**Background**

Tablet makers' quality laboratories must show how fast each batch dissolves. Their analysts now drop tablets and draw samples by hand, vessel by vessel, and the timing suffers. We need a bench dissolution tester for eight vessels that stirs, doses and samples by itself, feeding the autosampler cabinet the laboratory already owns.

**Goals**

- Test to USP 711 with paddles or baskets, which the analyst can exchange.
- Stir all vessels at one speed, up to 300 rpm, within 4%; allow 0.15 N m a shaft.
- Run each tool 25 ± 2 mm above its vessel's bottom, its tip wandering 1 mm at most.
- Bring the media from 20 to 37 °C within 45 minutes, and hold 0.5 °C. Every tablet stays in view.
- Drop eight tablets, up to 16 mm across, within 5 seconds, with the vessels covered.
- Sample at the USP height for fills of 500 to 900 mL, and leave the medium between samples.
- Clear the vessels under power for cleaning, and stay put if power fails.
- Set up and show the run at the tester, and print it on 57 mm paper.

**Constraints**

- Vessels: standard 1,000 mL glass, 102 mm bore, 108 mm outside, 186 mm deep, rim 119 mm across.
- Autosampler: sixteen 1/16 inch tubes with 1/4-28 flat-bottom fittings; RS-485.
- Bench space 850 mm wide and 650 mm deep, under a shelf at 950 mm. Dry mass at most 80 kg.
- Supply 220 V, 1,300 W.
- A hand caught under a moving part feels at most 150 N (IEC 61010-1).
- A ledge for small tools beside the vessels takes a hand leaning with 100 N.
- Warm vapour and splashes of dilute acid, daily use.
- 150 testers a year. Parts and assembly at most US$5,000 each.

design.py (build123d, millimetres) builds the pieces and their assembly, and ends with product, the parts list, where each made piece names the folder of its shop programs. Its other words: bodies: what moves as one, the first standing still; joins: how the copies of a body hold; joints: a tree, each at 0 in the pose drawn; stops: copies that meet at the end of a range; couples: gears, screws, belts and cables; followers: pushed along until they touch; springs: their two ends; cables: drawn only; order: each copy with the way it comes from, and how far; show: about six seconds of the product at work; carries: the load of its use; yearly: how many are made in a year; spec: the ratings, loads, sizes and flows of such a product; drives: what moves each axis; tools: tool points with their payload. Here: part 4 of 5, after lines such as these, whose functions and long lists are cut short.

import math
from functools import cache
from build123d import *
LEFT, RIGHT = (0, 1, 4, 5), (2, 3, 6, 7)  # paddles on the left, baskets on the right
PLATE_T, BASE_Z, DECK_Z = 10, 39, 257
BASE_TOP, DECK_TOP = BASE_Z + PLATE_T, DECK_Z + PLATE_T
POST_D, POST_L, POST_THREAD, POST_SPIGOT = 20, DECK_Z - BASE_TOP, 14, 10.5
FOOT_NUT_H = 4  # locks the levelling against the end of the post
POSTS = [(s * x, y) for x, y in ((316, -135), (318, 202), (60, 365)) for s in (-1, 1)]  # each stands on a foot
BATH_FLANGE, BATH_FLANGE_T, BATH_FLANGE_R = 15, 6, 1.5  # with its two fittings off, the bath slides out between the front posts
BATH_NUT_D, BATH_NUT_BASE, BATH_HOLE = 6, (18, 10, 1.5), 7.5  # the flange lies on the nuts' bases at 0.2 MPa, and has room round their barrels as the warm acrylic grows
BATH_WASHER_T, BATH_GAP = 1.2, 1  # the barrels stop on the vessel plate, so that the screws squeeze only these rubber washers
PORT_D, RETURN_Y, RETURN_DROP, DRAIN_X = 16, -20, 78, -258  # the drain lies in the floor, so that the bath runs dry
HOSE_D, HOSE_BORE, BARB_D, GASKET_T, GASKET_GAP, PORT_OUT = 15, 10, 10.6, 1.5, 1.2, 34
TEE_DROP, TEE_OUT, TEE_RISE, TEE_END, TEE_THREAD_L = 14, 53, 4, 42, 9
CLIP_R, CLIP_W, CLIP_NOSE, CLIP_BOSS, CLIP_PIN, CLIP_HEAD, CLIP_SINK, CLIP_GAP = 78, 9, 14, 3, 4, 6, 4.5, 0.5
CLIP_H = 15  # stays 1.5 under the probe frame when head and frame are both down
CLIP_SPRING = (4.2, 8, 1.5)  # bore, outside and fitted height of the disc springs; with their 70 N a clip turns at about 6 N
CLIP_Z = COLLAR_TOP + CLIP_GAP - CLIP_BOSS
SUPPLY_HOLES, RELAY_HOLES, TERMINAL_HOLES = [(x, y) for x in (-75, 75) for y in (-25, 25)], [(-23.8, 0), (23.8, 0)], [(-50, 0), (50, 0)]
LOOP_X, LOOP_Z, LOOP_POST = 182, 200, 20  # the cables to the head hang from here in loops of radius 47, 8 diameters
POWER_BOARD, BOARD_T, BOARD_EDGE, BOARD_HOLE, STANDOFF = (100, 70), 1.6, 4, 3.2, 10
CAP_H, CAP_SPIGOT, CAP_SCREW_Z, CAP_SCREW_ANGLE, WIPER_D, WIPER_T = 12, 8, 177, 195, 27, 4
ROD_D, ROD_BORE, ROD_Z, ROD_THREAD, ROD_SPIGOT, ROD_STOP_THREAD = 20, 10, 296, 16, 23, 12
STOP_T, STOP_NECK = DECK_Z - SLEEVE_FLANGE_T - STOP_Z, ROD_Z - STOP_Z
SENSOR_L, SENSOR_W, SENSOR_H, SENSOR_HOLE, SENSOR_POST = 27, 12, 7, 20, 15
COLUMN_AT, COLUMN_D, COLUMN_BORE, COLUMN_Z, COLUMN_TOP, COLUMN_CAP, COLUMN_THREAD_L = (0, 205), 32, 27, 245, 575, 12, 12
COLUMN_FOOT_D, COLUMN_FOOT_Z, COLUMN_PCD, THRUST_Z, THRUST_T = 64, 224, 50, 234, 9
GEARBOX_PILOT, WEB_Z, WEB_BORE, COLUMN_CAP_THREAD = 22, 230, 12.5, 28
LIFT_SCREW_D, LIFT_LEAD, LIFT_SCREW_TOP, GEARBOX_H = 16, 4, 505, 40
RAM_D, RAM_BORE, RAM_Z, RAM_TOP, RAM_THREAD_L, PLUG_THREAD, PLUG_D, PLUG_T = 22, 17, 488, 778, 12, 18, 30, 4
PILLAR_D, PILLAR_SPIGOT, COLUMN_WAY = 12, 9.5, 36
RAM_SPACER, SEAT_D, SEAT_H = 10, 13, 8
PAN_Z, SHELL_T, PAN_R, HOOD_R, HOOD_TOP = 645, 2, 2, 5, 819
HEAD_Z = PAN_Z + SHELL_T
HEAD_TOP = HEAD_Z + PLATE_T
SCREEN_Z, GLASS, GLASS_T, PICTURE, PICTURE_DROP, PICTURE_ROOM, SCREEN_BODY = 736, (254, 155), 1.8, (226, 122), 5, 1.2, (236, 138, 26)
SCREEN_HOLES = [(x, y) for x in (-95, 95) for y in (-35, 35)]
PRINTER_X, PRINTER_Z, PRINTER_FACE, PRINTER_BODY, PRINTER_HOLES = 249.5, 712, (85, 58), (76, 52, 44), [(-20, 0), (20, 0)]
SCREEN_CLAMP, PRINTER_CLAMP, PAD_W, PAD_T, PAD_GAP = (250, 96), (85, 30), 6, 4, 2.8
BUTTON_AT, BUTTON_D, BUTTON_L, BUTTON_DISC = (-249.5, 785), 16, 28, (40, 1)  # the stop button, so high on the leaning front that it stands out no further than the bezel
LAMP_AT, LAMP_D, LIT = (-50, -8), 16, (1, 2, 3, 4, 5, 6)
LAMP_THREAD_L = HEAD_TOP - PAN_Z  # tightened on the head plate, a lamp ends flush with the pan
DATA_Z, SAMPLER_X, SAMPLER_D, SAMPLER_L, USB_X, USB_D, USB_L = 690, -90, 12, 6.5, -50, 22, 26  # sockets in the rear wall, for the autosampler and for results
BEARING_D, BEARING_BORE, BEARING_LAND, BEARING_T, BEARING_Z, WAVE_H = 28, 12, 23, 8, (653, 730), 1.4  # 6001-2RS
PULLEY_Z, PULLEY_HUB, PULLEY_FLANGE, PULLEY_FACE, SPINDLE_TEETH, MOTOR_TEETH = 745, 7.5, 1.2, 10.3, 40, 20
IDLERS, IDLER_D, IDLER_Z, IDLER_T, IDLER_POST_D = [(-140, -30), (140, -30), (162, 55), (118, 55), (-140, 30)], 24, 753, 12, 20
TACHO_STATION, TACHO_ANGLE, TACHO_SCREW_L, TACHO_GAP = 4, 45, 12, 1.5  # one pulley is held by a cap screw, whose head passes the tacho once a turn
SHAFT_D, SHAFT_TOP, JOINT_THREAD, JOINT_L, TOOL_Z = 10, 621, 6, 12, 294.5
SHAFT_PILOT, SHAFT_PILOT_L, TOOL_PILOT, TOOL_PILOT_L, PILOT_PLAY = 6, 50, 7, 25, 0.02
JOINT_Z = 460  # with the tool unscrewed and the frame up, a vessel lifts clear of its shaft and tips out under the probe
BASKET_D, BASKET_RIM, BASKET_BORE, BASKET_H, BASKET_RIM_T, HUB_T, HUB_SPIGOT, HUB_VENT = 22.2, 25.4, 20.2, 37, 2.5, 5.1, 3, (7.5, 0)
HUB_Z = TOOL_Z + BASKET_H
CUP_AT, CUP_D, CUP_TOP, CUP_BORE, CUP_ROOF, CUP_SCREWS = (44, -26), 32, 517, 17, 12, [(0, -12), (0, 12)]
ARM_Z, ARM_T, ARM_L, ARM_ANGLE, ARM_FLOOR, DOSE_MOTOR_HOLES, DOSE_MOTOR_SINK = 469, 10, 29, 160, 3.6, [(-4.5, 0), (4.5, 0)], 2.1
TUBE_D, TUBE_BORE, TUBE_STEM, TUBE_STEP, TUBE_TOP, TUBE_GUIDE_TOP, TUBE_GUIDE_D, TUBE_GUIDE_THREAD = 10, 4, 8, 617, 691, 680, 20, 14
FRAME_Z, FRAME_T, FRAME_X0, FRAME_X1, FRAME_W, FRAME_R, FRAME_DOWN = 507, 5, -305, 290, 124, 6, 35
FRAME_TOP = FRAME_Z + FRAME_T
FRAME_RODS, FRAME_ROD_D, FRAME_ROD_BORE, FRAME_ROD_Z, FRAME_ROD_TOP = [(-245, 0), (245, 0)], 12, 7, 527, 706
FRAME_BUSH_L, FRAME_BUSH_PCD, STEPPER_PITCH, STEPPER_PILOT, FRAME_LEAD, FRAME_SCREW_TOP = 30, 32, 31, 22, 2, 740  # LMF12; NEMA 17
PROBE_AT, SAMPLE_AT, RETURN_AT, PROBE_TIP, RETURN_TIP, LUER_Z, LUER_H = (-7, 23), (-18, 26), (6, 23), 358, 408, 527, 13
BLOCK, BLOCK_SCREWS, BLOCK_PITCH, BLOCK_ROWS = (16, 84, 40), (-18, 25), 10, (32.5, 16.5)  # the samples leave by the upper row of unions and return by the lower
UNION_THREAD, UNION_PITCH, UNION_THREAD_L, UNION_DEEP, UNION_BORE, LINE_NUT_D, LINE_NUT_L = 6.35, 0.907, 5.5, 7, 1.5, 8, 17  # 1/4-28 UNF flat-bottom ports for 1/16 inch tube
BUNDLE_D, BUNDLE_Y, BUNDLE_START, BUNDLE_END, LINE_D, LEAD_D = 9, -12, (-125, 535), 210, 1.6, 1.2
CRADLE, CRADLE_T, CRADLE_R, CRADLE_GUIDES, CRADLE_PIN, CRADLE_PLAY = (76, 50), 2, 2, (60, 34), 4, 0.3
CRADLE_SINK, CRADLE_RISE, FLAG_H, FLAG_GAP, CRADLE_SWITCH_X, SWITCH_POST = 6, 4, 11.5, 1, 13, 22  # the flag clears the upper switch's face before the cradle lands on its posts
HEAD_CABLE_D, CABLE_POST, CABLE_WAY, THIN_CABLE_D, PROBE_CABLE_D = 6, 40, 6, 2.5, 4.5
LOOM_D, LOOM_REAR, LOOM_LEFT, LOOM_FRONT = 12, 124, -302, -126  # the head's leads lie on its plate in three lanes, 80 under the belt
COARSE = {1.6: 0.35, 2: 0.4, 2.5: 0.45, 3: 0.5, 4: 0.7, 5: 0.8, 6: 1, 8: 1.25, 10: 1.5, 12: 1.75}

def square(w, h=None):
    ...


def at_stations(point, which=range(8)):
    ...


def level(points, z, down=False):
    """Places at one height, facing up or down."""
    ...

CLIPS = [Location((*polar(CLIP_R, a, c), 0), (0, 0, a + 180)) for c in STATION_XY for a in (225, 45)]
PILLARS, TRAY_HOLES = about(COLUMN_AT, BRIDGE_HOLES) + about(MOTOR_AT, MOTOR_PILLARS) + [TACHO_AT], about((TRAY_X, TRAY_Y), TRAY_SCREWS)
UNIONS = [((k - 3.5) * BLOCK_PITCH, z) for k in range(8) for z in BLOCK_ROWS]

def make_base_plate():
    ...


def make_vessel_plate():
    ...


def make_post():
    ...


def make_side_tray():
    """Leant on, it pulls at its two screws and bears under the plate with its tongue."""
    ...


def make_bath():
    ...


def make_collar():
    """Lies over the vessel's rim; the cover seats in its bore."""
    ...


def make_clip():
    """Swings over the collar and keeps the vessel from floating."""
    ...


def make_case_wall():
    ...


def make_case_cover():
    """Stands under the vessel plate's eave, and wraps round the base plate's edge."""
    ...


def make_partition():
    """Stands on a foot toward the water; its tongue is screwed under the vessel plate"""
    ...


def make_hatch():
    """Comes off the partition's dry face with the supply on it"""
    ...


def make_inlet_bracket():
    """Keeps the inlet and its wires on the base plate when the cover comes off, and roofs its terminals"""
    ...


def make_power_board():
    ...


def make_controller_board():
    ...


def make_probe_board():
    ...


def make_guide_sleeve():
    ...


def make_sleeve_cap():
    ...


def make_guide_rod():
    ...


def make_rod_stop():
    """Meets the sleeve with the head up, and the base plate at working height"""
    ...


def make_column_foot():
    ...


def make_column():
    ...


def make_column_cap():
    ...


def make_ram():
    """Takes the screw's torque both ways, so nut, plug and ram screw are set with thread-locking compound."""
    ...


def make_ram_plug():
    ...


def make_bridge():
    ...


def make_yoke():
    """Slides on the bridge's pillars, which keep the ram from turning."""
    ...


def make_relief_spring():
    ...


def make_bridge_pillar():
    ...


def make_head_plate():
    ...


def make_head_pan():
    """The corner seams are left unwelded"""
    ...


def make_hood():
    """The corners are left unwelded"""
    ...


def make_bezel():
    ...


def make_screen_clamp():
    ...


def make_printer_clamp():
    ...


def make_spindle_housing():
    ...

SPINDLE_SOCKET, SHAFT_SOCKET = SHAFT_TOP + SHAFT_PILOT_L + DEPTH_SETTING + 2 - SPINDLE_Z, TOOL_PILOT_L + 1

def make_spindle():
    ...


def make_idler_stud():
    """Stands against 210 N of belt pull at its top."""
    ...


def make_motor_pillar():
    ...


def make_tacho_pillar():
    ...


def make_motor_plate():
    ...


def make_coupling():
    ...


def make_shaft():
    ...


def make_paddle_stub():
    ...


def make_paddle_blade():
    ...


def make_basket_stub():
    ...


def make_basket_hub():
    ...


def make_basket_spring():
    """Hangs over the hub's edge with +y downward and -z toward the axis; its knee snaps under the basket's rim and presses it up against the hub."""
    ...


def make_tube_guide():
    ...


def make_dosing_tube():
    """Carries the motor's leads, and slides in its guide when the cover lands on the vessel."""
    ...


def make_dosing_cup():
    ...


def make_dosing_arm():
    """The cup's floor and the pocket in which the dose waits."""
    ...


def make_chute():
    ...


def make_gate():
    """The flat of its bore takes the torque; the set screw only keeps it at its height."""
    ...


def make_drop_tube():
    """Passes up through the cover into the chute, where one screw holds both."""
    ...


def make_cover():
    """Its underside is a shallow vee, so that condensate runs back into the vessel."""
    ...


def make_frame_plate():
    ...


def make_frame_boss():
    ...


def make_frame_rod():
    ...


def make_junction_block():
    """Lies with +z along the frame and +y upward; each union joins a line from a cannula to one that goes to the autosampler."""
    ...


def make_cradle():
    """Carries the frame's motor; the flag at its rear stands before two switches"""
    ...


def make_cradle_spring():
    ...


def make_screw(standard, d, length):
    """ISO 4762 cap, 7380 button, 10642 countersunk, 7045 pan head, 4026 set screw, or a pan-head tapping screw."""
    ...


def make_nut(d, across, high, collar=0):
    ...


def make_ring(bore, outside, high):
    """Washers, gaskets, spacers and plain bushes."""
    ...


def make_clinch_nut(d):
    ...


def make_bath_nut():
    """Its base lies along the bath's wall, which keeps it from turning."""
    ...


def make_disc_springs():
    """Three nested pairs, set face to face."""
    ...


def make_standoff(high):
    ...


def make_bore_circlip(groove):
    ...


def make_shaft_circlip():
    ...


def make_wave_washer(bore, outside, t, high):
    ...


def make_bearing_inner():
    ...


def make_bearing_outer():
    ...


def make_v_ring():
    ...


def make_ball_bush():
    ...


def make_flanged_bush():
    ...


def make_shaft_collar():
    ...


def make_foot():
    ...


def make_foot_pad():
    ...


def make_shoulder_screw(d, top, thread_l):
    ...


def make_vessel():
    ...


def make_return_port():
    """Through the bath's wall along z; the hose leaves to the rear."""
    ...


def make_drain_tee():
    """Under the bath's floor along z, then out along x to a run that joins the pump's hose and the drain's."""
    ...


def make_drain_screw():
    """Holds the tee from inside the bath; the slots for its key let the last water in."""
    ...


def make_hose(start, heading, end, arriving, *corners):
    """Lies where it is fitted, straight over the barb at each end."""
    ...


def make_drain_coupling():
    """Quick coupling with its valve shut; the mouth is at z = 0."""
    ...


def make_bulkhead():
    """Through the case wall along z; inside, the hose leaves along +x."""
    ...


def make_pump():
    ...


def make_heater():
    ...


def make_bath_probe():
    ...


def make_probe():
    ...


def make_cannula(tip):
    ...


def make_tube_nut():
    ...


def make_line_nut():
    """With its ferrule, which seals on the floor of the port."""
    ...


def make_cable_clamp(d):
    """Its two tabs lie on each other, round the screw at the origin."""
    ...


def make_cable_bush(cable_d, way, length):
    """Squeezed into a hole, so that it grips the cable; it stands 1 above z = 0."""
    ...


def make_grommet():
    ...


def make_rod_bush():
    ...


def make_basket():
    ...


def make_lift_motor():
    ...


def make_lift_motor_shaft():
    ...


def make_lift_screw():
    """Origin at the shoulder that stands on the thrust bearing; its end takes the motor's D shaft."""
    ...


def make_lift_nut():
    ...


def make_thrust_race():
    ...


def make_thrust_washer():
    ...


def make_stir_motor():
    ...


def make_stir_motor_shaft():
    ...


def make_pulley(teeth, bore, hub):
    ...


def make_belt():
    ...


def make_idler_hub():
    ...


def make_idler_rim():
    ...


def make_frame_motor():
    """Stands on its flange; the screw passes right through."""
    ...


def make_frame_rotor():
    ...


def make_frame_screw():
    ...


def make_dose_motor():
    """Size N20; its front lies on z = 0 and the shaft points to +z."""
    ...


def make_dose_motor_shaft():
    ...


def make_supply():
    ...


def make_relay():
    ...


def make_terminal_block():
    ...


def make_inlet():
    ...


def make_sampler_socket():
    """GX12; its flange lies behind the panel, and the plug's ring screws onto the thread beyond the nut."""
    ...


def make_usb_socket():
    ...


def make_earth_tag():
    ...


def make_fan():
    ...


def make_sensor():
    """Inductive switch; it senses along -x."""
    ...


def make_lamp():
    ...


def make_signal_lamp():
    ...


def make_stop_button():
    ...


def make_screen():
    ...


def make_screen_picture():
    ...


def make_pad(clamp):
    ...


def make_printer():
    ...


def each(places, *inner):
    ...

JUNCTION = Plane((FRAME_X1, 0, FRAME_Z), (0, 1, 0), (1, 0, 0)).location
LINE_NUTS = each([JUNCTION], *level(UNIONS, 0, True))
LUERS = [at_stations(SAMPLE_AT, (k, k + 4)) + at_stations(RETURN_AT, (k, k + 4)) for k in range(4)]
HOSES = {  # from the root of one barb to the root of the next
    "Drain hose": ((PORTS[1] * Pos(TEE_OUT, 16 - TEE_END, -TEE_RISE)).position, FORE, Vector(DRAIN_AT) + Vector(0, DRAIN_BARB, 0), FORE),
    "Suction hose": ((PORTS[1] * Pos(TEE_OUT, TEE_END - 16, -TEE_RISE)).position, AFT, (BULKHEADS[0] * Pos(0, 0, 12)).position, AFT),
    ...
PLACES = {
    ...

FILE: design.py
    "Return cannula": level(at_stations(RETURN_AT), FRAME_TOP),
    "Blue fitting": level(LUERS[0], LUER_Z),
    "Black fitting": level(LUERS[1], LUER_Z),
    "Green fitting": level(LUERS[2], LUER_Z),
    "Red fitting": level(LUERS[3], LUER_Z),
    "Junction block": [JUNCTION],
    "Block screw": each([JUNCTION], *level([(y, FRAME_T / 2) for y in BLOCK_SCREWS], BLOCK[0])),
    "Beige line nut": LINE_NUTS[:4],
    "Green line nut": LINE_NUTS[4:8],
    "Blue line nut": LINE_NUTS[8:12],
    "Red line nut": LINE_NUTS[12:],
}


def placed(name, piece):
    return [place * piece for place in PLACES[name]]


if __name__ == "__main__":
    assembly = Compound(children=[
        *placed("Base plate", make_base_plate()),  # Base plate
        *placed("Vessel plate", make_vessel_plate()),  # Vessel plate
        *placed("Post", make_post()),  # Post
        *placed("Post screw", make_screw("ISO10642", 6, 20)),  # Post screw
        *placed("Foot", make_foot()),  # Foot
        *placed("Foot nut", make_nut(8, 13, FOOT_NUT_H)),  # Foot nut
        *placed("Foot pad", make_foot_pad()),  # Foot pad
        *placed("Side tray", make_side_tray()),  # Side tray
        *placed("Tray screw", make_screw("ISO7380", 4, 12)),  # Tray screw
        *placed("Bath", make_bath()),  # Bath
        *placed("Bath nut", make_bath_nut()),  # Bath nut
        *placed("Bath washer", make_ring(BATH_NUT_D - 0.4, 12, BATH_WASHER_T)),  # Bath washer
        *placed("Bath screw", make_screw("ISO10642", 4, 20)),  # Bath screw
        *placed("Return port", make_return_port()),  # Return port
        *placed("Drain tee", make_drain_tee()),  # Drain tee
        *placed("Port gasket", make_ring(PORT_D, 24, GASKET_T)),  # Port gasket
        *placed("Port nut", make_nut(PORT_D, 24, 8)),  # Port nut
        *placed("Drain screw", make_drain_screw()),  # Drain screw
        *placed("Drain hose", make_hose(*HOSES["Drain hose"])),  # Drain hose
        *placed("Suction hose", make_hose(*HOSES["Suction hose"])),  # Suction hose
        *placed("Pump hose", make_hose(*HOSES["Pump hose"])),  # Pump hose
        *placed("Heater hose", make_hose(*HOSES["Heater hose"])),  # Heater hose
        *placed("Flow hose", make_hose(*HOSES["Flow hose"])),  # Flow hose
        *placed("Return hose", make_hose(*HOSES["Return hose"])),  # Return hose
        *placed("Hose clip", make_ring(HOSE_D - 0.6, HOSE_D + 0.6, 6)),  # Hose clip
        *placed("Drain coupling", make_drain_coupling()),  # Drain coupling
        *placed("Bath probe", make_bath_probe()),  # Bath probe
        *placed("Vessel", make_vessel()),  # Vessel
        *placed("Collar", make_collar()),  # Collar
        *placed("Clip", make_clip()),  # Clip
        *placed("Clip spacer", make_ring(CLIP_PIN + 0.1, 6, CLIP_Z - DECK_TOP - CLIP_SPRING[2])),  # Clip spacer
        *placed("Clip washer", make_disc_springs()),  # Clip washer
        *placed("Clip screw", make_shoulder_screw(CLIP_PIN, CLIP_Z + CLIP_H - CLIP_SINK - DECK_TOP, 7)),  # Clip screw
        *placed("Case wall", make_case_wall()),  # Case wall
        *placed("Wall nut", make_clinch_nut(3)),  # Wall nut
        *placed("Wall screw", make_screw("ISO7380", 4, 8)),  # Wall screw
        *placed("Case cover", make_case_cover()),  # Case cover
        *placed("Case screw", make_screw("ISO7045", 3, 6)),  # Case screw
        *placed("Bulkhead", make_bulkhead()),  # Bulkhead
        *placed("Bulkhead nut", make_nut(PORT_D, 22, 7)),  # Bulkhead nut
        *placed("Pump", make_pump()),  # Pump
        *placed("Heater", make_heater()),  # Heater
        *placed("Relay", make_relay()),  # Relay
        *placed("Unit screw", make_screw("ISO4762", 4, 10)),  # Unit screw
        *placed("Partition", make_partition()),  # Partition
        *placed("Partition nut", make_clinch_nut(3)),  # Partition nut
        *placed("Large partition nut", make_clinch_nut(4)),  # Large partition nut
        *placed("Partition screw", make_screw("ISO7380", 4, 10)),  # Partition screw
        *placed("Deck screw", make_screw("ISO10642", 4, 16)),  # Deck screw
        *placed("Grommet", make_grommet()),  # Grommet
        *placed("Terminal block", make_terminal_block()),  # Terminal block
        *placed("Terminal screw", make_screw("ISO7045", 3, 8)),  # Terminal screw
        *placed("Hatch", make_hatch()),  # Hatch
        *placed("Hatch screw", make_screw("ISO7380", 4, 8)),  # Hatch screw
        *placed("Supply", make_supply()),  # Supply
        *placed("Supply washer", make_ring(4.3, 9, 0.8)),  # Supply washer
        *placed("Supply screw", make_screw("ISO7380", 4, 6)),  # Supply screw
        *placed("Earth tag", make_earth_tag()),  # Earth tag
        *placed("Earth washer", make_ring(4.1, 7.6, 0.9)),  # Earth washer
        *placed("Earth screw", make_screw("ISO4762", 4, 10)),  # Earth screw
        *placed("Earth stud", make_screw("ISO7380", 4, 10)),  # Earth stud
        *placed("Deck stud", make_screw("ISO10642", 4, 20)),  # Deck stud
        *placed("Earth nut", make_nut(4, 7, 3.2, 5)),  # Earth nut
        *placed("Inlet bracket", make_inlet_bracket()),  # Inlet bracket
        *placed("Bracket screw", make_screw("ISO7380", 4, 10)),  # Bracket screw
        *placed("Inlet", make_inlet()),  # Inlet
        *placed("Inlet screw", make_screw("ISO7045", 3, 8)),  # Inlet screw
        *placed("Inlet nut", make_nut(3, 5.5, 2.4)),  # Inlet nut
        *placed("Fan", make_fan()),  # Fan
        *placed("Fan screw", make_screw("ISO7380", 4, 35)),  # Fan screw
        *placed("Fan nut", make_nut(4, 7, 3.2, 5)),  # Fan nut
        *placed("Power board", make_power_board()),  # Power board
        *placed("Standoff", make_standoff(STANDOFF)),  # Standoff
        *placed("Long standoff", make_standoff(SENSOR_POST)),  # Long standoff
        *placed("Board screw", make_screw("ISO7045", 3, 6)),  # Board screw
        *placed("Loop post", make_standoff(LOOP_POST)),  # Loop post
        *placed("Loop nut", make_nut(3, 5.5, 2.4)),  # Loop nut
        *placed("Cable post", make_standoff(CABLE_POST)),  # Cable post
        *placed("Head cable clamp", make_cable_clamp(HEAD_CABLE_D)),  # Head cable clamp
        *placed("Probe cable clamp", make_cable_clamp(PROBE_CABLE_D)),  # Probe cable clamp
        *placed("Loom clamp", make_cable_clamp(LOOM_D)),  # Loom clamp
        *placed("Loom screw", make_screw("ISO7045", 3, 6)),  # Loom screw
        *placed("Limit switch", make_sensor()),  # Limit switch
        *placed("Seat switch", make_sensor()),  # Seat switch
        *placed("Switch screw", make_screw("ISO7045", 3, 12)),  # Switch screw
        *placed("Guide sleeve", make_guide_sleeve()),  # Guide sleeve
        *placed("Sleeve screw", make_screw("ISO10642", 4, 20)),  # Sleeve screw
        *placed("Ball bush", make_ball_bush()),  # Ball bush
        *placed("Bush circlip", make_bore_circlip(33.7)),  # Bush circlip
        *placed("Wiper", make_ring(ROD_D - 0.8, WIPER_D, WIPER_T)),  # Wiper
        *placed("Sleeve cap", make_sleeve_cap()),  # Sleeve cap
        *placed("Cap screw", make_screw("ISO4026", 3, 4)),  # Cap screw
        *placed("Guide rod", make_guide_rod()),  # Guide rod
        *placed("Rod nut", make_nut(ROD_THREAD, 24, 8)),  # Rod nut
        *placed("Rod bush", make_rod_bush()),  # Rod bush
        *placed("Rod grommet", make_cable_bush(HEAD_CABLE_D, ROD_BORE, 12)),  # Rod grommet
        *placed("Rod stop", make_rod_stop()),  # Rod stop
        *placed("Column foot", make_column_foot()),  # Column foot
        *placed("Column screw", make_screw("ISO10642", 5, 20)),  # Column screw
        *placed("Column", make_column()),  # Column
        *placed("Column cap", make_column_cap()),  # Column cap
        *placed("Thrust race", make_thrust_race()),  # Thrust race
        *placed("Thrust washer", make_thrust_washer()),  # Thrust washer
        *placed("Lift motor", make_lift_motor()),  # Lift motor
        *placed("Lift motor shaft", make_lift_motor_shaft()),  # Lift motor shaft
        *placed("Gearbox screw", make_screw("ISO4762", 5, 50)),  # Gearbox screw
        *placed("Lift screw", make_lift_screw()),  # Lift screw
        *placed("Lift circlip", make_shaft_circlip()),  # Lift circlip
        *placed("Lift nut", make_lift_nut()),  # Lift nut
        *placed("Ram", make_ram()),  # Ram
        *placed("Ram plug", make_ram_plug()),  # Ram plug
        *placed("Bridge", make_bridge()),  # Bridge
        *placed("Bridge pillar", make_bridge_pillar()),  # Bridge pillar
        *placed("Bridge screw", make_screw("ISO7380", 6, 16)),  # Bridge screw
        *placed("Yoke", make_yoke()),  # Yoke
        *placed("Ram spacer", make_ring(8.4, SEAT_D, RAM_SPACER)),  # Ram spacer
        *placed("Ram screw", make_screw("ISO4762", 8, 30)),  # Ram screw
        *placed("Relief spring", make_relief_spring()),  # Relief spring
        *placed("Head plate", make_head_plate()),  # Head plate
        *placed("Head pan", make_head_pan()),  # Head pan
        *placed("Pan screw", make_screw("ISO7380", 4, 10)),  # Pan screw
        *placed("Pan nut", make_clinch_nut(3)),  # Pan nut
        *placed("Hood", make_hood()),  # Hood
        *placed("Hood screw", make_screw("ISO7045", 3, 6)),  # Hood screw
        *placed("Lip nut", make_clinch_nut(3)),  # Lip nut
        *placed("Bezel", make_bezel()),  # Bezel
        *placed("Bezel screw", make_screw("TAPPING", 2.2, 6.5)),  # Bezel screw
        *placed("Screen", make_screen()),  # Screen
        *placed("Screen picture", make_screen_picture()),  # Screen picture
        *placed("Screen clamp", make_screen_clamp()),  # Screen clamp
        *placed("Printer", make_printer()),  # Printer
        *placed("Printer clamp", make_printer_clamp()),  # Printer clamp
        *placed("Screen pad", make_pad(SCREEN_CLAMP)),  # Screen pad
        *placed("Printer pad", make_pad(PRINTER_CLAMP)),  # Printer pad
        *placed("Clamp screw", make_screw("ISO7045", 3, 6)),  # Clamp screw
        *placed("Power lamp", make_signal_lamp()),  # Power lamp
        *placed("Run lamp", make_signal_lamp()),  # Run lamp
        *placed("Fault lamp", make_signal_lamp()),  # Fault lamp
        *placed("Stop disc", make_ring(BUTTON_D + 0.3, *BUTTON_DISC)),  # Stop disc
        *placed("Stop button", make_stop_button()),  # Stop button
        *placed("Stop nut", make_nut(BUTTON_D, 20, 4)),  # Stop nut
        *placed("Vessel lamp", make_lamp()),  # Vessel lamp
        *placed("Controller board", make_controller_board()),  # Controller board
        *placed("Probe board", make_probe_board()),  # Probe board
        *placed("Sampler socket", make_sampler_socket()),  # Sampler socket
        *placed("Sampler socket nut", make_nut(SAMPLER_D, 14, 2)),  # Sampler socket nut
        *placed("USB socket", make_usb_socket()),  # USB socket
        *placed("USB socket nut", make_nut(USB_D, 26, 4)),  # USB socket nut
        *placed("Spindle housing", make_spindle_housing()),  # Spindle housing
        *placed("Housing screw", make_screw("ISO4762", 4, 12)),  # Housing screw
        *placed("Bearing outer", make_bearing_outer()),  # Bearing outer
        *placed("Bearing inner", make_bearing_inner()),  # Bearing inner
        *placed("Wave washer", make_wave_washer(BEARING_LAND, 27.6, 0.3, WAVE_H)),  # Wave washer
        *placed("Housing circlip", make_bore_circlip(29.4)),  # Housing circlip
        *placed("Spindle", make_spindle()),  # Spindle
        *placed("V-ring", make_v_ring()),  # V-ring
        *placed("Spindle pulley", make_pulley(SPINDLE_TEETH, SHAFT_D, 28)),  # Spindle pulley
        *placed("Motor pulley", make_pulley(MOTOR_TEETH, 8, 18)),  # Motor pulley
        *placed("Pulley screw", make_screw("ISO4026", 4, 6)),  # Pulley screw
        *placed("Tacho screw", make_screw("ISO4762", 4, TACHO_SCREW_L)),  # Tacho screw
        *placed("Tacho pillar", make_tacho_pillar()),  # Tacho pillar
        *placed("Tacho", make_sensor()),  # Tacho
        *placed("Belt", make_belt()),  # Belt
        *placed("Idler stud", make_idler_stud()),  # Idler stud
        *placed("Idler stud screw", make_screw("ISO10642", 8, 25)),  # Idler stud screw
        *placed("Idler hub", make_idler_hub()),  # Idler hub
        *placed("Idler rim", make_idler_rim()),  # Idler rim
        *placed("Idler screw", make_screw("ISO7380", 5, 10)),  # Idler screw
        *placed("Motor pillar", make_motor_pillar()),  # Motor pillar
        *placed("Motor plate", make_motor_plate()),  # Motor plate
        *placed("Motor plate screw", make_screw("ISO7380", 6, 16)),  # Motor plate screw
        *placed("Stir motor", make_stir_motor()),  # Stir motor
        *placed("Stir motor shaft", make_stir_motor_shaft()),  # Stir motor shaft
        *placed("Motor screw", make_screw("ISO4762", 5, 10)),  # Motor screw
        *placed("Coupling", make_coupling()),  # Coupling
        *placed("Coupling screw", make_screw("ISO4026", 4, 6)),  # Coupling screw
        *placed("Shaft", make_shaft()),  # Shaft
        *placed("Paddle stub", make_paddle_stub()),  # Paddle stub
        *placed("Paddle blade", make_paddle_blade()),  # Paddle blade
        *placed("Basket hub", make_basket_hub()),  # Basket hub
        *placed("Basket stub", make_basket_stub()),  # Basket stub

        *placed("Basket spring", make_basket_spring()),  # Basket spring
        *placed("Spring screw", make_screw("ISO7045", 2, 4)),  # Spring screw
        *placed("Basket", make_basket()),  # Basket
        *placed("Tube guide", make_tube_guide()),  # Tube guide
        *placed("Dosing tube", make_dosing_tube()),  # Dosing tube
        *placed("Tube nut", make_nut(TUBE_STEM, 13, 6.8, 9.2)),  # Tube nut
        *placed("Dosing cup", make_dosing_cup()),  # Dosing cup
        *placed("Dosing arm", make_dosing_arm()),  # Dosing arm
        *placed("Cup screw", make_screw("ISO4762", 3, 16)),  # Cup screw
        *placed("Dose motor", make_dose_motor()),  # Dose motor
        *placed("Dose motor shaft", make_dose_motor_shaft()),  # Dose motor shaft
        *placed("Dose motor screw", make_screw("ISO4762", 1.6, 3)),  # Dose motor screw
        *placed("Gate", make_gate()),  # Gate
        *placed("Gate screw", make_screw("ISO4026", 2.5, 4)),  # Gate screw
        *placed("Chute", make_chute()),  # Chute
        *placed("Chute screw", make_screw("ISO7045", 3, 16)),  # Chute screw
        *placed("Drop tube", make_drop_tube()),  # Drop tube
        *placed("Lock screw", make_screw("ISO7045", 3, 6)),  # Lock screw
        *placed("Cover", make_cover()),  # Cover
        *placed("Frame bush", make_flanged_bush()),  # Frame bush
        *placed("Frame bush screw", make_screw("ISO4762", 4, 12)),  # Frame bush screw
        *placed("Cradle post", make_standoff(STANDOFF)),  # Cradle post
        *placed("Cradle spring", make_cradle_spring()),  # Cradle spring
        *placed("Cradle", make_cradle()),  # Cradle
        *placed("Cradle screw", make_shoulder_screw(CRADLE_PIN, CRADLE_SINK + CRADLE_T + CRADLE_RISE, 5)),  # Cradle screw
        *placed("Switch post", make_standoff(SWITCH_POST)),  # Switch post
        *placed("Cradle switch", make_sensor()),  # Cradle switch
        *placed("Frame motor", make_frame_motor()),  # Frame motor
        *placed("Frame rotor", make_frame_rotor()),  # Frame rotor
        *placed("Frame screw", make_frame_screw()),  # Frame screw
        *placed("Stepper screw", make_screw("ISO7380", 3, 6)),  # Stepper screw
        *placed("Frame nut", make_nut(5, 8, 4.7, 6.2)),  # Frame nut
        *placed("Frame plate", make_frame_plate()),  # Frame plate
        *placed("Frame boss", make_frame_boss()),  # Frame boss
        *placed("Boss screw", make_screw("ISO4762", 3, 10)),  # Boss screw
        *placed("Cable bush", make_cable_bush(THIN_CABLE_D, CABLE_WAY, 8)),  # Cable bush
        *placed("Boss bush", make_cable_bush(PROBE_CABLE_D, CABLE_WAY, 10)),  # Boss bush
        *placed("Frame rod bush", make_cable_bush(PROBE_CABLE_D, FRAME_ROD_BORE, 10)),  # Frame rod bush
        *placed("Cable clamp", make_cable_clamp(BUNDLE_D)),  # Cable clamp
        *placed("Cable clamp screw", make_screw("ISO7045", 3, 6)),  # Cable clamp screw
        *placed("Frame rod", make_frame_rod()),  # Frame rod
        *placed("Rod screw", make_screw("ISO4026", 5, 6)),  # Rod screw
        *placed("Stop collar", make_shaft_collar()),  # Stop collar
        *placed("Collar screw", make_screw("ISO4026", 6, 6)),  # Collar screw
        *placed("Probe", make_probe()),  # Probe
        *placed("Sample cannula", make_cannula(PROBE_TIP)),  # Sample cannula
        *placed("Return cannula", make_cannula(RETURN_TIP)),  # Return cannula
        *placed("Blue fitting", make_tube_nut()),  # Blue fitting
        *placed("Black fitting", make_tube_nut()),  # Black fitting
        *placed("Green fitting", make_tube_nut()),  # Green fitting
        *placed("Red fitting", make_tube_nut()),  # Red fitting
        *placed("Junction block", make_junction_block()),  # Junction block
        *placed("Block screw", make_screw("ISO4762", 2.5, 20)),  # Block screw
        *placed("Beige line nut", make_line_nut()),  # Beige line nut
        *placed("Green line nut", make_line_nut()),  # Green line nut
        *placed("Blue line nut", make_line_nut()),  # Blue line nut
        *placed("Red line nut", make_line_nut()),  # Red line nut
    ])


# ================================================================ the product


def male(d, z0, z1, pitch=None, at=(0, 0)):
    return {"male": True, "d": d, "pitch": pitch or COARSE[d], "from": [*at, z0], "to": [*at, z1]}


def female(d, z0, z1, pitch=None, at=(0, 0)):
    return {**male(d, z0, z1, pitch, at), "male": False}


def cross_thread(d, x0, x1, z):
    return {"male": False, "d": d, "pitch": COARSE[d], "from": [x0, 0, z], "to": [x1, 0, z]}


def holes_tapped(points, d, pitch=None):
    return [female(d, PLATE_T, 0, pitch, p) for p in points]


def tool_thread(shoulder):
    return [male(JOINT_THREAD, shoulder + TOOL_PILOT_L + 2, shoulder + TOOL_PILOT_L + JOINT_L)]


def standoff(high, grams):
    return unit(f"male-female hexagon standoff M3 x {high} + 6", "brass", "brass", grams, threads=[male(3, 0, -6), female(3, high, high - 7)])


def made(folder, material, finish, **more):
    return {"folder": folder, "material": material, "finish": finish, **more}


def unit(name, material, finish, grams, **more):
    return {"bought": name, "material": material, "finish": finish, "grams": grams, **more}


def standard(name, finish="stainless steel"):
    return {"bought": name, "finish": finish}


FOOT, THRUST, IDLER = "levelling foot M8 x 30, stainless base 40, rubber pad", "greased thrust ball bearing 12 x 26 x 9, balls caged on the housing washer", "ball bearing idler roller 8 x 24 x 12"
LIFT_MOTOR, LIFT_SET = "worm gear motor 24 V 70 W, 20:1, 225 rpm, 2 N m, with pulse encoder", "lead screw Tr16x4 with bronze nut, machined end"
STIR_MOTOR = "closed-loop stepper motor NEMA 23, 24 V 2.8 A, 1.9 N m, with 1000-line encoder and driver"
FRAME_MOTOR, DOSE_MOTOR = "non-captive lead screw stepper motor 17 x 40, Tr8 x 2, 1.2 A, 200 N", "micro metal gear motor N20, 12 V, 30 rpm"
DISPLAY, SWITCH = "10.1 inch touchscreen computer 24 V 10 W", "inductive proximity sensor 24 V, NPN, normally open, block type, 2.5 mm range"
LINE_NUT, LINE_NUT_THREADS = "flangeless tube nut 1/4-28 with ferrule for 1/16 inch tube", [male(UNION_THREAD, 3, 0.6 - UNION_THREAD_L, UNION_PITCH)]
PILLAR_THREAD, CANNULA_THREADS = male(8, -2.5, -PILLAR_SPIGOT), [male(4, 0, -FRAME_T), male(4, LUER_Z - FRAME_TOP, LUER_Z - FRAME_TOP + 5)]

PIECES = {
    "Base plate": made("base_plate", "aluminium 6061-T6", "#242426 paint", threads=holes_tapped(POSTS, POST_THREAD, 1)),
    "Vessel plate": made("vessel_plate", "aluminium 6061-T6", "#242426 paint"),
    "Post": made("post", "stainless steel 303", "stainless steel", threads=[male(POST_THREAD, -2, -POST_SPIGOT, 1)]),
    "Post screw": standard("ISO10642 M6x20"),
    "Foot": unit(FOOT, "stainless steel 304", "stainless steel", 120, threads=[male(8, 28, 58)]),
    "Foot nut": standard("ISO4035 M8"),
    "Foot pad": unit(FOOT, "rubber NBR", "black rubber", 5),
    "Side tray": made("side_tray", "acetal (POM)", "white plastic"),
    "Tray screw": standard("ISO7380 M4x12"),
    "Bath": made("bath", "acrylic", "clear"),
    "Bath nut": unit("slab-base tee nut M4, barrel 6 x 7, base 18 x 10 x 1.5", "stainless steel 316", "stainless steel", 2.8, threads=[female(4, BATH_FLANGE_T + BATH_GAP, -BATH_NUT_BASE[2])]),
    "Bath washer": unit("rubber washer 5.6 x 12 x 1.2", "rubber EPDM", "black rubber", 0.12),
    "Bath screw": standard("ISO10642 M4x20"),
    "Return port": unit("bulkhead elbow M16x1.5 with 10 mm hose barb", "PP", "white plastic", 10, threads=[male(PORT_D, 0, -18, 1.5)]),
    "Drain tee": unit("tank outlet tee M16x1.5 with two 10 mm hose barbs", "PP", "white plastic", 32, threads=[female(PORT_D, GASKET_GAP, TEE_THREAD_L + 1, 1.5)]),
    "Port gasket": unit("flat gasket 16 x 24 x 1.5", "rubber EPDM", "black rubber", 0.5),
    "Port nut": standard("ISO4035 M16x1.5"),
    "Drain screw": unit("hollow waste screw M16x1.5 x 14 with a flat head 24", "stainless steel 316", "stainless steel", 16, threads=[male(PORT_D, -2, TEE_THREAD_L, 1.5)]),
    "Drain hose": unit("silicone hose 10 x 15, 115 long", "silicone", "#d9d9d6 rubber", 13, tube=HOSE_D),
    "Suction hose": unit("silicone hose 10 x 15, 135 long", "silicone", "#d9d9d6 rubber", 15, tube=HOSE_D),
    "Pump hose": unit("silicone hose 10 x 15, 175 long", "silicone", "#d9d9d6 rubber", 20, tube=HOSE_D),
    "Heater hose": unit("silicone hose 10 x 15, 195 long", "silicone", "#d9d9d6 rubber", 22, tube=HOSE_D),
    "Flow hose": unit("silicone hose 10 x 15, 145 long", "silicone", "#d9d9d6 rubber", 16, tube=HOSE_D),
    "Return hose": unit("silicone hose 10 x 15, 220 long", "silicone", "#d9d9d6 rubber", 25, tube=HOSE_D),
    "Hose clip": unit("stepless hose clip 13.2 to 15.7 x 6", "stainless steel 304", "stainless steel", 1.3),
    "Drain coupling": unit("valved quick coupling with 10 mm hose barb", "acetal (POM)", "#c9cacc plastic", 18),
    "Bath probe": unit("Pt1000 temperature probe 4 x 110, M6", "stainless steel 316", "stainless steel", 14, threads=[male(6, 0, -PLATE_T)]),
    "Vessel": unit("USP dissolution vessel 1000 mL, borosilicate glass", "glass", "clear", 440),
    "Collar": made("collar", "acetal (POM)", "white plastic"),
    "Clip": made("clip", "acetal (POM)", "white plastic"),
    "Clip spacer": unit("spacer sleeve 4.1 x 6 x 4", "stainless steel 304", "stainless steel", 0.45),
    "Clip washer": unit("stack of six disc spring washers DIN 2093 C 8 x 4.2 x 0.2, in nested pairs, free height 1.95, 70 N", "stainless spring steel 301", "stainless steel", 0.35, flexible=True),
    "Clip screw": unit("shoulder screw 4 x 16, M3", "stainless steel 304", "stainless steel", 2.5, threads=[male(3, 0, -7)]),
    "Case wall": made("case_wall", "steel DC01", "#d6d7d4 paint"),
    "Wall nut": standard("CLINCH M3"),
    "Wall screw": standard("ISO7380 M4x8"),
    "Case cover": made("case_cover", "steel DC01", "#d6d7d4 paint"),
    "Case screw": standard("ISO7045 M3x6"),
    "Bulkhead": unit("bulkhead elbow M16x1.5 with two 10 mm hose barbs", "PP", "white plastic", 9, threads=[male(PORT_D, 0, 12, 1.5)]),
    "Bulkhead nut": unit("plastic lock nut M16x1.5", "PA6", "white plastic", 2, threads=[female(PORT_D, 0, 7, 1.5)]),
    "Pump": unit("magnetically coupled circulating pump 24 V 20 W, 10 l/min, potted", "PP", "black plastic", 350),
    "Heater": unit("flow heater 220 V 1100 W with thermostat, thermal fuse and flow switch, terminal box IP65", "stainless steel 304", "stainless steel", 450),
    "Relay": unit("solid state relay 25 A, 24 to 380 V AC, control 3 to 32 V DC, with finger guard", "PBT-GF30", "white plastic", 103),
    "Unit screw": standard("ISO4762 M4x10"),
    "Partition": made("partition", "aluminium 5052-H32", "aluminium"),
    "Partition nut": standard("CLINCH M3"),
    "Large partition nut": standard("CLINCH M4"),
    "Partition screw": standard("ISO7380 M4x10"),
    "Deck screw": standard("ISO10642 M4x16"),
    "Grommet": unit("sealing membrane grommet for a 10 hole in 2 sheet, cables to 6", "rubber EPDM", "black rubber", 0.5),
    "Terminal block": unit("finger-safe distribution terminal block 250 V 16 A, 3 live, 3 neutral and 9 earth ways", "PA6 V0", "grey plastic", 60),
    "Terminal screw": standard("ISO7045 M3x8"),
    "Hatch": made("hatch", "aluminium 5052-H32", "aluminium"),
    "Hatch screw": standard("ISO7380 M4x8"),
    "Supply": unit("enclosed power supply 24 V 200 W, 8.8 A, 215 x 115 x 30", "aluminium", "aluminium", 660, threads=[female(4, 0, 4, at=p) for p in SUPPLY_HOLES]),
    "Supply washer": standard("ISO7089 M4"),
    "Supply screw": standard("ISO7380 M4x6"),
    "Earth tag": unit("ring terminal M4 for the earth wire", "copper", "tin", 1.1),
    "Earth washer": unit("spring lock washer M4, DIN 127 B, 4.1 x 7.6 x 0.9", "spring steel", "zinc steel", 0.2),
    "Earth screw": standard("ISO4762 M4x10"),
    "Earth stud": standard("ISO7380 M4x10"),
    "Deck stud": standard("ISO10642 M4x20"),
    "Earth nut": standard("ISO10511 M4"),
    "Inlet bracket": made("inlet_bracket", "steel DC01", "zinc steel"),
    "Bracket screw": standard("ISO7380 M4x10"),
    "Inlet": unit("IEC appliance inlet with switch and fuse, C14, 10 A, filtered, screwed", "PA6", "black plastic", 45),
    "Inlet screw": standard("ISO7045 M3x8"),
    "Inlet nut": standard("ISO4032 M3"),
    "Fan": unit("axial fan 24 V 2 W, 60 x 60 x 25", "PBT-GF30", "black plastic", 64),
    "Fan screw": standard("ISO7380 M4x35"),
    "Fan nut": standard("ISO10511 M4"),
    "Power board": made("power_board", "FR4", "green plastic"),
    "Standoff": standoff(STANDOFF, 2),
    "Long standoff": standoff(SENSOR_POST, 3),
    "Board screw": standard("ISO7045 M3x6"),
    "Loop post": standoff(LOOP_POST, 4.2),
    "Loop nut": standard("ISO4032 M3"),
    "Cable post": standoff(CABLE_POST, 8.7),
    "Head cable clamp": unit("nylon P-clip cable clamp, 6 mm", "PA6", "black plastic", 0.5),
    "Probe cable clamp": unit("nylon P-clip cable clamp, 4.5 mm", "PA6", "black plastic", 0.4),
    "Loom clamp": unit("nylon P-clip cable clamp, 12 mm", "PA6", "black plastic", 0.8),
    "Loom screw": standard("ISO7045 M3x6"),
    "Limit switch": unit("inductive proximity sensor 24 V, NPN, normally closed, block type, 2.5 mm range", "PBT-GF30", "black plastic", 12),
    "Seat switch": unit(SWITCH, "PBT-GF30", "black plastic", 12),
    "Switch screw": standard("ISO7045 M3x12"),
    "Guide sleeve": made("guide_sleeve", "aluminium 6061-T6", "aluminium"),
    "Sleeve screw": standard("ISO10642 M4x20"),
    "Ball bush": unit("linear ball bush 20 x 32 x 42, standard, 882 N", "bearing steel", "ground steel", 87),
    "Bush circlip": unit("bore circlip DIN 472 32 x 1.2, groove 33.7 x 1.3", "spring steel", "blackened spring steel", 2.3, flexible=True),
    "Wiper": unit("felt wiper ring 20 x 27 x 4", "felt", "grey felt", 0.3),
    "Sleeve cap": made("sleeve_cap", "acetal (POM)", "black plastic"),
    "Cap screw": standard("ISO4026 M3x4"),
    "Guide rod": made("guide_rod", "hardened stainless steel 440C", "ground steel", threads=[female(ROD_STOP_THREAD, 0, 20, 1.5), male(ROD_THREAD, HEAD_Z - ROD_Z + 9, HEAD_Z - ROD_Z + ROD_SPIGOT, 1.5)]),
    "Rod nut": standard("ISO4035 M16x1.5"),
    "Rod bush": unit("threaded cable bush M12x1.5, bore 7", "PA6", "black plastic", 1.4, threads=[male(ROD_STOP_THREAD, 0, 12, 1.5)]),
    "Rod grommet": unit("rubber cable sleeve 6.1 x 10.4 x 12", "rubber EPDM", "black rubber", 0.8),
    "Rod stop": made("rod_stop", "stainless steel 303", "stainless steel", threads=[male(ROD_STOP_THREAD, STOP_NECK + 3, STOP_NECK + 16, 1.5)]),
    "Column foot": made("column_foot", "aluminium 6061-T6", "aluminium", threads=[female(COLUMN_D, COLUMN_Z - COLUMN_FOOT_Z + 3, DECK_Z - COLUMN_FOOT_Z, 1.5)]),
    "Column screw": standard("ISO10642 M5x20"),
    "Column": made("column", "aluminium 6061-T6", "#1c1c20 paint", threads=[male(COLUMN_D, 0, COLUMN_THREAD_L + 3, 1.5), female(COLUMN_CAP_THREAD, COLUMN_TOP - COLUMN_Z, COLUMN_TOP - COLUMN_Z - 12, 1)]),
    "Column cap": made("column_cap", "acetal (POM)", "black plastic", threads=[male(COLUMN_CAP_THREAD, -2, -10, 1)]),
    "Thrust race": unit(THRUST, "bearing steel", "ground steel", 14),
    "Thrust washer": unit(THRUST, "bearing steel", "ground steel", 8),
    "Lift motor": unit(LIFT_MOTOR, "zinc alloy", "zinc alloy", 1050),
    "Lift motor shaft": unit(LIFT_MOTOR, "steel", "steel", 18),
    "Gearbox screw": standard("ISO4762 M5x50"),
    "Lift screw": unit(LIFT_SET, "steel C45", "steel", 340, threads=[male(LIFT_SCREW_D, 5, LIFT_SCREW_TOP - THRUST_Z - THRUST_T, LIFT_LEAD)]),
    "Lift circlip": unit("shaft circlip DIN 471 12 x 1, groove 11.5 x 1.1", "spring steel", "blackened spring steel", 0.5, flexible=True),
    "Lift nut": unit(LIFT_SET, "bronze", "bronze", 80, threads=[female(LIFT_SCREW_D, -20, 0, LIFT_LEAD), female(RAM_D, 0, RAM_THREAD_L, 1)]),
    "Ram": made("ram", "stainless steel 304", "stainless steel", threads=[male(RAM_D, 0, RAM_THREAD_L + 2, 1), female(PLUG_THREAD, RAM_TOP - RAM_Z, RAM_TOP - RAM_Z - RAM_THREAD_L - 2, 1)]),
    "Ram plug": made("ram_plug", "stainless steel 303", "stainless steel", threads=[male(PLUG_THREAD, -2, -RAM_THREAD_L, 1)]),
    "Bridge": made("bridge", "aluminium 6061-T6", "aluminium"),
    "Bridge pillar": made("bridge_pillar", "aluminium 6061-T6", "aluminium", threads=[PILLAR_THREAD]),
    "Bridge screw": standard("ISO7380 M6x16"),
    "Yoke": made("yoke", "mild steel S235", "zinc steel"),
    "Ram spacer": unit("spacer sleeve 8.4 x 13 x 10", "steel", "zinc steel", 6),
    "Ram screw": standard("ISO4762 M8x30", "zinc steel"),
    "Relief spring": made("relief_spring", "spring steel", "bright steel"),
    "Head plate": made("head_plate", "aluminium 6061-T6", "aluminium", threads=holes_tapped(PILLARS, 8) + holes_tapped(at_stations(CUP_AT), TUBE_GUIDE_THREAD, 1)),
    "Head pan": made("head_pan", "aluminium 5052-H32", "#cfd0cc paint"),
    "Pan screw": standard("ISO7380 M4x10"),
    "Pan nut": standard("CLINCH M3"),
    "Hood": made("hood", "aluminium 5052-H32", "#34363d paint"),
    "Hood screw": standard("ISO7045 M3x6"),
    "Lip nut": standard("CLINCH M3"),
    "Bezel": made("bezel", "ABS", "#5d616b paint"),
    "Bezel screw": standard("TAPPING 2.2x6.5"),
    "Screen": unit(DISPLAY, "glass", "#1a1a1c plastic", 640, threads=[female(3, -GLASS_T - SCREEN_BODY[2], 7 - GLASS_T - SCREEN_BODY[2], at=p) for p in SCREEN_HOLES]),
    "Screen picture": unit(DISPLAY, "glass", "#d3def0 plastic", 60),
    "Screen clamp": made("screen_clamp", "steel DC01", "zinc steel"),
    "Printer": unit("panel thermal printer 24 V for 57 mm paper", "ABS", "#2b2c31 plastic", 130, threads=[female(3, -PRINTER_BODY[2], 7 - PRINTER_BODY[2], at=p) for p in PRINTER_HOLES]),
    "Printer clamp": made("printer_clamp", "steel DC01", "zinc steel"),
    "Screen pad": unit("self-adhesive sponge rubber strip 6 x 4, 100 long", "EPDM foam", "black foam", 0.4),
    "Printer pad": unit("self-adhesive sponge rubber strip 6 x 4, 34 long", "EPDM foam", "black foam", 0.14),
    "Clamp screw": standard("ISO7045 M3x6"),
    "Power lamp": unit("LED bar indicator 10 x 3.5, green, 20 mA", "PC", "#b8f0c8 plastic", 0.6),
    "Run lamp": unit("LED bar indicator 10 x 3.5, blue, 20 mA", "PC", "#a8ccff plastic", 0.6),
    "Fault lamp": unit("LED bar indicator 10 x 3.5, red, 20 mA", "PC", "#6b4a4e plastic", 0.6),
    "Stop disc": unit("yellow disc for a 16 mm stop button, 40 across", "ABS", "#f2c500 plastic", 1.1),
    "Stop button": unit("latching emergency stop button M16x1, red mushroom 30, normally closed contact, with plug", "PA6", "#c8141c plastic", 20, threads=[male(BUTTON_D, 0, -BUTTON_L, 1)]),
    "Stop nut": unit("plastic lock nut M16x1", "PA6", "black plastic", 0.7, threads=[female(BUTTON_D, 0, 4, 1)]),
    "Vessel lamp": unit("red and white LED spot 24 V 0.5 W, common anode, M16x1", "PC", "#ffd9d6 plastic", 6, threads=[male(LAMP_D, 0, LAMP_THREAD_L, 1)]),
    "Controller board": made("controller_board", "FR4", "green plastic"),
    "Probe board": made("probe_board", "FR4", "green plastic"),
    "Sampler socket": unit("GX12 panel socket, keyed, 4 pins, for RS-485", "zinc alloy", "nickel", 6, threads=[male(SAMPLER_D, 0, 9.5, 1)]),
    "Sampler socket nut": unit("thin panel nut M12x1, 14 across", "brass", "nickel", 1, threads=[female(SAMPLER_D, 0, 2, 1)]),
    "USB socket": unit("round panel socket USB A, M22x1, with a 1.5 m lead", "PA6", "black plastic", 14, threads=[male(USB_D, 0, -USB_L, 1)]),
    "USB socket nut": unit("plastic lock nut M22x1", "PA6", "black plastic", 1, threads=[female(USB_D, 0, 4, 1)]),
    "Spindle housing": made("spindle_housing", "aluminium 6061-T6", "aluminium"),
    "Housing screw": standard("ISO4762 M4x12"),
    "Bearing outer": standard("BEARING 6001", "steel"),
    "Bearing inner": standard("BEARING 6001", "steel"),
    "Wave washer": unit("wave spring washer for bearing 6001, 27.6 x 23 x 0.3, 40 N", "spring steel", "bright steel", 0.43, flexible=True),
    "Housing circlip": unit("bore circlip DIN 472 28 x 1.2, groove 29.4 x 1.3", "spring steel", "blackened spring steel", 1.8, flexible=True),
    "Spindle": made("spindle", "stainless steel 303", "stainless steel"),
    "V-ring": unit("V-ring seal VA-12", "rubber FKM", "black rubber", 0.8),
    "Spindle pulley": unit("timing pulley HTD 3M, 40 teeth, 9 mm belt, bore 10", "aluminium 6061", "aluminium", 46, threads=[cross_thread(4, 5, 14, PULLEY_HUB / 2)]),
    "Motor pulley": unit("timing pulley HTD 3M, 20 teeth, 9 mm belt, bore 8", "aluminium 6061", "aluminium", 11, threads=[cross_thread(4, 4, 9, PULLEY_HUB / 2)]),
    "Pulley screw": standard("ISO4026 M4x6", "blackened steel"),
    "Tacho screw": standard("ISO4762 M4x12", "blackened steel"),
    "Tacho pillar": made("tacho_pillar", "aluminium 6061-T6", "aluminium", threads=[PILLAR_THREAD]),
    "Tacho": unit(SWITCH, "PBT-GF30", "black plastic", 12),
    "Belt": unit("timing belt HTD 3M, 9 wide, endless, 1785 long, 595 teeth", "rubber", "black rubber", 35, flexible=True),
    "Idler stud": made("idler_stud", "aluminium 6061-T6", "aluminium"),
    "Idler stud screw": standard("ISO10642 M8x25"),
    "Idler hub": unit(IDLER, "bearing steel", "steel", 6),
    "Idler rim": unit(IDLER, "bearing steel", "steel", 22),
    "Idler screw": standard("ISO7380 M5x10"),
    "Motor pillar": made("motor_pillar", "aluminium 6061-T6", "aluminium", threads=[PILLAR_THREAD]),
    "Motor plate": made("motor_plate", "mild steel S235", "zinc steel"),
    "Motor plate screw": standard("ISO7380 M6x16"),
    "Stir motor": unit(STIR_MOTOR, "laminated steel", "black paint", 1200),
    "Stir motor shaft": unit(STIR_MOTOR, "stainless steel 303", "ground steel", 32),
    "Motor screw": standard("ISO4762 M5x10"),
    "Coupling": made("coupling", "aluminium 6061-T6", "aluminium"),
    "Coupling screw": standard("ISO4026 M4x6"),
    "Shaft": made("shaft", "stainless steel 316", "polished stainless steel", threads=[female(JOINT_THREAD, SHAFT_SOCKET + 1, TOOL_PILOT_L + JOINT_L + 3)]),
    "Paddle stub": made("paddle_stub", "stainless steel 316", "polished stainless steel", threads=tool_thread(JOINT_Z - TOOL_Z)),
    "Paddle blade": made("paddle_blade", "stainless steel 316", "polished stainless steel"),
    "Basket hub": made("basket_hub", "stainless steel 316", "polished stainless steel"),
    "Basket stub": made("basket_stub", "stainless steel 316", "polished stainless steel", threads=tool_thread(JOINT_Z - HUB_Z - HUB_T)),
    "Basket spring": made("basket_spring", "stainless spring steel 316", "stainless steel", flexible=True),
    "Spring screw": unit("pan head screw ISO 7045 M2 x 4, A4", "stainless steel 316", "stainless steel", 0.2, threads=[male(2, 0, -4)]),
    "Basket": unit("USP dissolution basket, 40 mesh", "stainless steel 316", "stainless steel", 9),
    "Tube guide": made("tube_guide", "acetal (POM)", "white plastic", threads=[male(TUBE_GUIDE_THREAD, -2, PAN_Z - HEAD_TOP, 1)]),
    "Dosing tube": made("dosing_tube", "stainless steel 304", "stainless steel", threads=[male(TUBE_D, 0, -CUP_ROOF, 1), male(TUBE_STEM, TUBE_GUIDE_TOP - CUP_TOP, TUBE_TOP - CUP_TOP)]),
    "Tube nut": standard("ISO7040 M8"),
    "Dosing cup": made("dosing_cup", "acetal (POM)", "white plastic", threads=[female(TUBE_D, CUP_TOP - ARM_Z - ARM_T, CUP_TOP - ARM_Z - ARM_T - CUP_ROOF, 1)]),
    "Dosing arm": made("dosing_arm", "acetal (POM)", "white plastic"),
    "Cup screw": standard("ISO4762 M3x16"),
    "Dose motor": unit(DOSE_MOTOR, "steel", "zinc steel", 8.5, threads=[female(1.6, 0, -1.5, at=p) for p in DOSE_MOTOR_HOLES]),
    "Dose motor shaft": unit(DOSE_MOTOR, "steel", "steel", 1.5),
    "Dose motor screw": standard("ISO4762 M1.6x3"),
    "Gate": made("gate", "acetal (POM)", "white plastic"),
    "Gate screw": standard("ISO4026 M2.5x4"),
    "Chute": made("chute", "acetal (POM)", "white plastic"),
    "Chute screw": standard("ISO7045 M3x16"),
    "Drop tube": made("drop_tube", "acetal (POM)", "white plastic"),
    "Lock screw": standard("ISO7045 M3x6"),
    "Cover": made("cover", "acetal (POM)", "white plastic"),
    "Frame bush": unit("stainless flanged linear ball bush 12 x 21 x 30, counterbored from the barrel side, 410 N", "stainless steel 440C", "ground steel", 76),
    "Frame bush screw": standard("ISO4762 M4x12"),
    "Cradle post": standoff(STANDOFF, 2),
    "Cradle spring": made("cradle_spring", "spring steel", "bright steel"),
    "Cradle": made("cradle", "steel DC01", "zinc steel"),
    "Cradle screw": unit("shoulder screw 4 x 12, M3 x 5", "stainless steel 304", "stainless steel", 2, threads=[male(3, 0, -5)]),
    "Switch post": standoff(SWITCH_POST, 4.6),
    "Cradle switch": unit(SWITCH, "PBT-GF30", "black plastic", 12),
    "Frame motor": unit(FRAME_MOTOR, "laminated steel", "black paint", 220, threads=[female(3, 0, 4.5, at=p) for p in square(STEPPER_PITCH)]),
    "Frame rotor": unit(FRAME_MOTOR, "steel", "steel", 60, threads=[female(8, 0, 31.9, FRAME_LEAD)]),
    "Frame screw": unit(FRAME_MOTOR, "stainless steel 304", "#3c4044 paint", 75, threads=[male(5, 0, -13), male(8, 5, FRAME_SCREW_TOP - FRAME_TOP, FRAME_LEAD)]),
    "Stepper screw": standard("ISO7380 M3x6"),
    "Frame nut": standard("ISO7040 M5"),
    "Frame plate": made("frame_plate", "aluminium 6061-T6", "#3a3c42 paint"),
    "Frame boss": made("frame_boss", "aluminium 6061-T6", "aluminium"),
    "Boss screw": standard("ISO4762 M3x10"),
    "Cable bush": unit("rubber cable sleeve 2.6 x 6.4 x 8", "rubber EPDM", "black rubber", 0.2),
    "Boss bush": unit("rubber cable sleeve 4.6 x 6.4 x 10", "rubber EPDM", "black rubber", 0.2),
    "Frame rod bush": unit("rubber cable sleeve 4.6 x 7.4 x 10", "rubber EPDM", "black rubber", 0.3),
    "Cable clamp": unit("nylon P-clip cable clamp, 9 mm", "PA6", "black plastic", 0.7),
    "Cable clamp screw": standard("ISO7045 M3x6"),
    "Frame rod": made("frame_rod", "hardened stainless steel 440C", "ground steel"),
    "Rod screw": standard("ISO4026 M5x6"),
    "Stop collar": unit("shaft collar DIN 705 12 x 22 x 12", "steel", "zinc steel", 24, threads=[{"male": False, "d": 6, "pitch": 1, "from": [0, -6, 6], "to": [0, -11, 6]}]),
    "Collar screw": standard("ISO4026 M6x6", "blackened steel"),
    "Probe": unit("Pt1000 temperature probe 5 x 150, M6", "stainless steel 316", "stainless steel", 15, threads=[male(6, 0, FRAME_T + 3)]),
    "Sample cannula": unit("sampling cannula 2 x 150 with M4 hub", "stainless steel 316", "stainless steel", 5, threads=CANNULA_THREADS),
    "Return cannula": unit("return cannula 2 x 100 with M4 hub", "stainless steel 316", "stainless steel", 4, threads=CANNULA_THREADS),
    "Blue fitting": unit("tube nut M4 for 1/16 inch tube, blue", "PP", "#6f9cc4 plastic", 0.4, threads=[female(4, 0, 5.5)]),
    "Black fitting": unit("tube nut M4 for 1/16 inch tube, black", "PP", "#1b1b1d plastic", 0.4, threads=[female(4, 0, 5.5)]),
    "Green fitting": unit("tube nut M4 for 1/16 inch tube, green", "PP", "#2f8f68 plastic", 0.4, threads=[female(4, 0, 5.5)]),
    "Red fitting": unit("tube nut M4 for 1/16 inch tube, red", "PP", "#d2302a plastic", 0.4, threads=[female(4, 0, 5.5)]),
    "Junction block": made("junction_block", "acetal (POM)", "white plastic",
                           threads=[female(UNION_THREAD, *span, UNION_PITCH, at) for at in UNIONS for span in ((0, UNION_THREAD_L), (BLOCK[0], BLOCK[0] - UNION_THREAD_L))]),
    "Block screw": standard("ISO4762 M2.5x20"),
    "Beige line nut": unit(f"{LINE_NUT}, beige", "PP", "#d9c3a0 plastic", 0.8, threads=LINE_NUT_THREADS),
    "Green line nut": unit(f"{LINE_NUT}, green", "PP", "#2f8f68 plastic", 0.8, threads=LINE_NUT_THREADS),
    "Blue line nut": unit(f"{LINE_NUT}, blue", "PP", "#6f9cc4 plastic", 0.8, threads=LINE_NUT_THREADS),
    "Red line nut": unit(f"{LINE_NUT}, red", "PP", "#d2302a plastic", 0.8, threads=LINE_NUT_THREADS),
}


def all_of(*names):
    return [f"{name}-{k + 1}" for name in names for k in range(len(PLACES[name]))]


def some(name, start, count=1):
    return all_of(name)[start:start + count]


def share(k, *names, of=8):
    """The copies that belong to the kth of several like units."""
    return [copy for name in names for copy in some(name, k * len(PLACES[name]) // of, len(PLACES[name]) // of)]


def pairs(first, second, how):
    return [[a, b, how] for a, b in zip(first, second if isinstance(second, list) else [second] * len(first))]


SIGNALS, FITTINGS = ("Power lamp", "Run lamp", "Fault lamp"), ("Blue fitting", "Black fitting", "Green fitting", "Red fitting")
HEAD_EARTHING = ["Earth tag-2", "Earth washer-2", "Earth screw-2"]
LINE_ENDS, SOCKETS, SOCKET_NUTS = ("Beige line nut", "Green line nut", "Blue line nut", "Red line nut"), ("Sampler socket", "USB socket"), ("Sampler socket nut", "USB socket nut")
PULLEY_SCREWS = all_of("Pulley screw")[:TACHO_STATION] + all_of("Tacho screw") + all_of("Pulley screw")[TACHO_STATION:]  # of the eight spindles and the motor

BODIES = {
    "stand": ["Base plate-1"],
    "ram": all_of("Lift nut", "Ram", "Ram plug", "Yoke", "Ram spacer", "Ram screw"),
    "head": all_of("Guide rod", "Rod nut", "Rod bush", "Rod grommet", "Rod stop", "Bridge", "Bridge pillar", "Bridge screw", "Relief spring", "Seat switch", "Head plate", "Head pan", "Pan screw", "Pan nut", "Hood", "Hood screw", "Lip nut", "Bezel",
                   "Bezel screw", "Screen", "Screen picture", "Screen clamp", "Printer", "Printer clamp", "Screen pad", "Printer pad", "Clamp screw", *SIGNALS, "Stop disc", "Stop button", "Stop nut", "Vessel lamp", "Controller board", "Spindle housing", "Housing screw", "Bearing outer", "Wave washer",
                   "Housing circlip", "Belt", "Idler stud", "Idler stud screw", "Idler hub", "Idler screw", "Motor pillar", "Motor plate", "Motor plate screw", "Stir motor", "Motor screw", "Tube guide", "Frame bush", "Frame bush screw",
                   "Cradle post", "Cradle spring", "Cradle screw", "Switch post", "Cradle switch", "Tacho pillar", "Tacho", "Probe board", *SOCKETS, *SOCKET_NUTS, "Cable post", "Probe cable clamp", "Loom clamp", "Loom screw")
            + some("Standoff", 4, 9) + some("Board screw", 4, 9) + some("Head cable clamp", 2, 3) + some("Switch screw", 2, 5) + ["Limit switch-3", "Long standoff-2", *HEAD_EARTHING],
    "lift screw": all_of("Lift screw", "Lift circlip", "Lift motor shaft", "Thrust washer"),
    "stir rotor": ["Stir motor shaft-1", "Motor pulley-1", PULLEY_SCREWS[8]],
    "frame drive": all_of("Cradle", "Frame motor", "Stepper screw"),
    "frame rotor": ["Frame rotor-1"],
    "probe frame": all_of("Frame screw", "Frame nut", "Frame plate", "Frame boss", "Boss screw", "Cable clamp", "Frame rod", "Frame rod bush", "Rod screw", "Stop collar", "Collar screw", "Probe", "Sample cannula", "Return cannula", *FITTINGS, "Junction block",
                          "Block screw", *LINE_ENDS, "Boss bush") + some("Cable clamp screw", 0, 2),
    **{f"spindle {k + 1}": share(k, "Spindle", "V-ring", "Spindle pulley", "Coupling", "Coupling screw", "Shaft") + [PULLEY_SCREWS[k]] + all_of("Bearing inner")[k::8]
       + (share(LEFT.index(k), "Paddle stub", "Paddle blade", of=4) if k in LEFT else share(RIGHT.index(k), "Basket stub", "Basket hub", "Basket spring", "Spring screw", "Basket", of=4)) for k in range(8)},
    **{f"idler {k + 1}": some("Idler rim", k) for k in range(len(IDLERS))},
    **{f"cover {k + 1}": share(k, "Dosing tube", "Tube nut", "Dosing cup", "Dosing arm", "Cup screw", "Dose motor", "Dose motor screw", "Chute", "Chute screw", "Drop tube", "Lock screw", "Cover") for k in range(8)},
    **{f"gate {k + 1}": share(k, "Gate", "Gate screw", "Dose motor shaft") for k in range(8)},
    **{f"clip {k + 1}": some("Clip", k) for k in range(len(CLIPS))},
}

BARBS = [("Drain tee-1", "Drain coupling-1"), ("Drain tee-1", "Bulkhead-1"), ("Bulkhead-1", "Pump-1"), ("Pump-1", "Heater-1"), ("Heater-1", "Bulkhead-2"), ("Bulkhead-2", "Return port-1")]
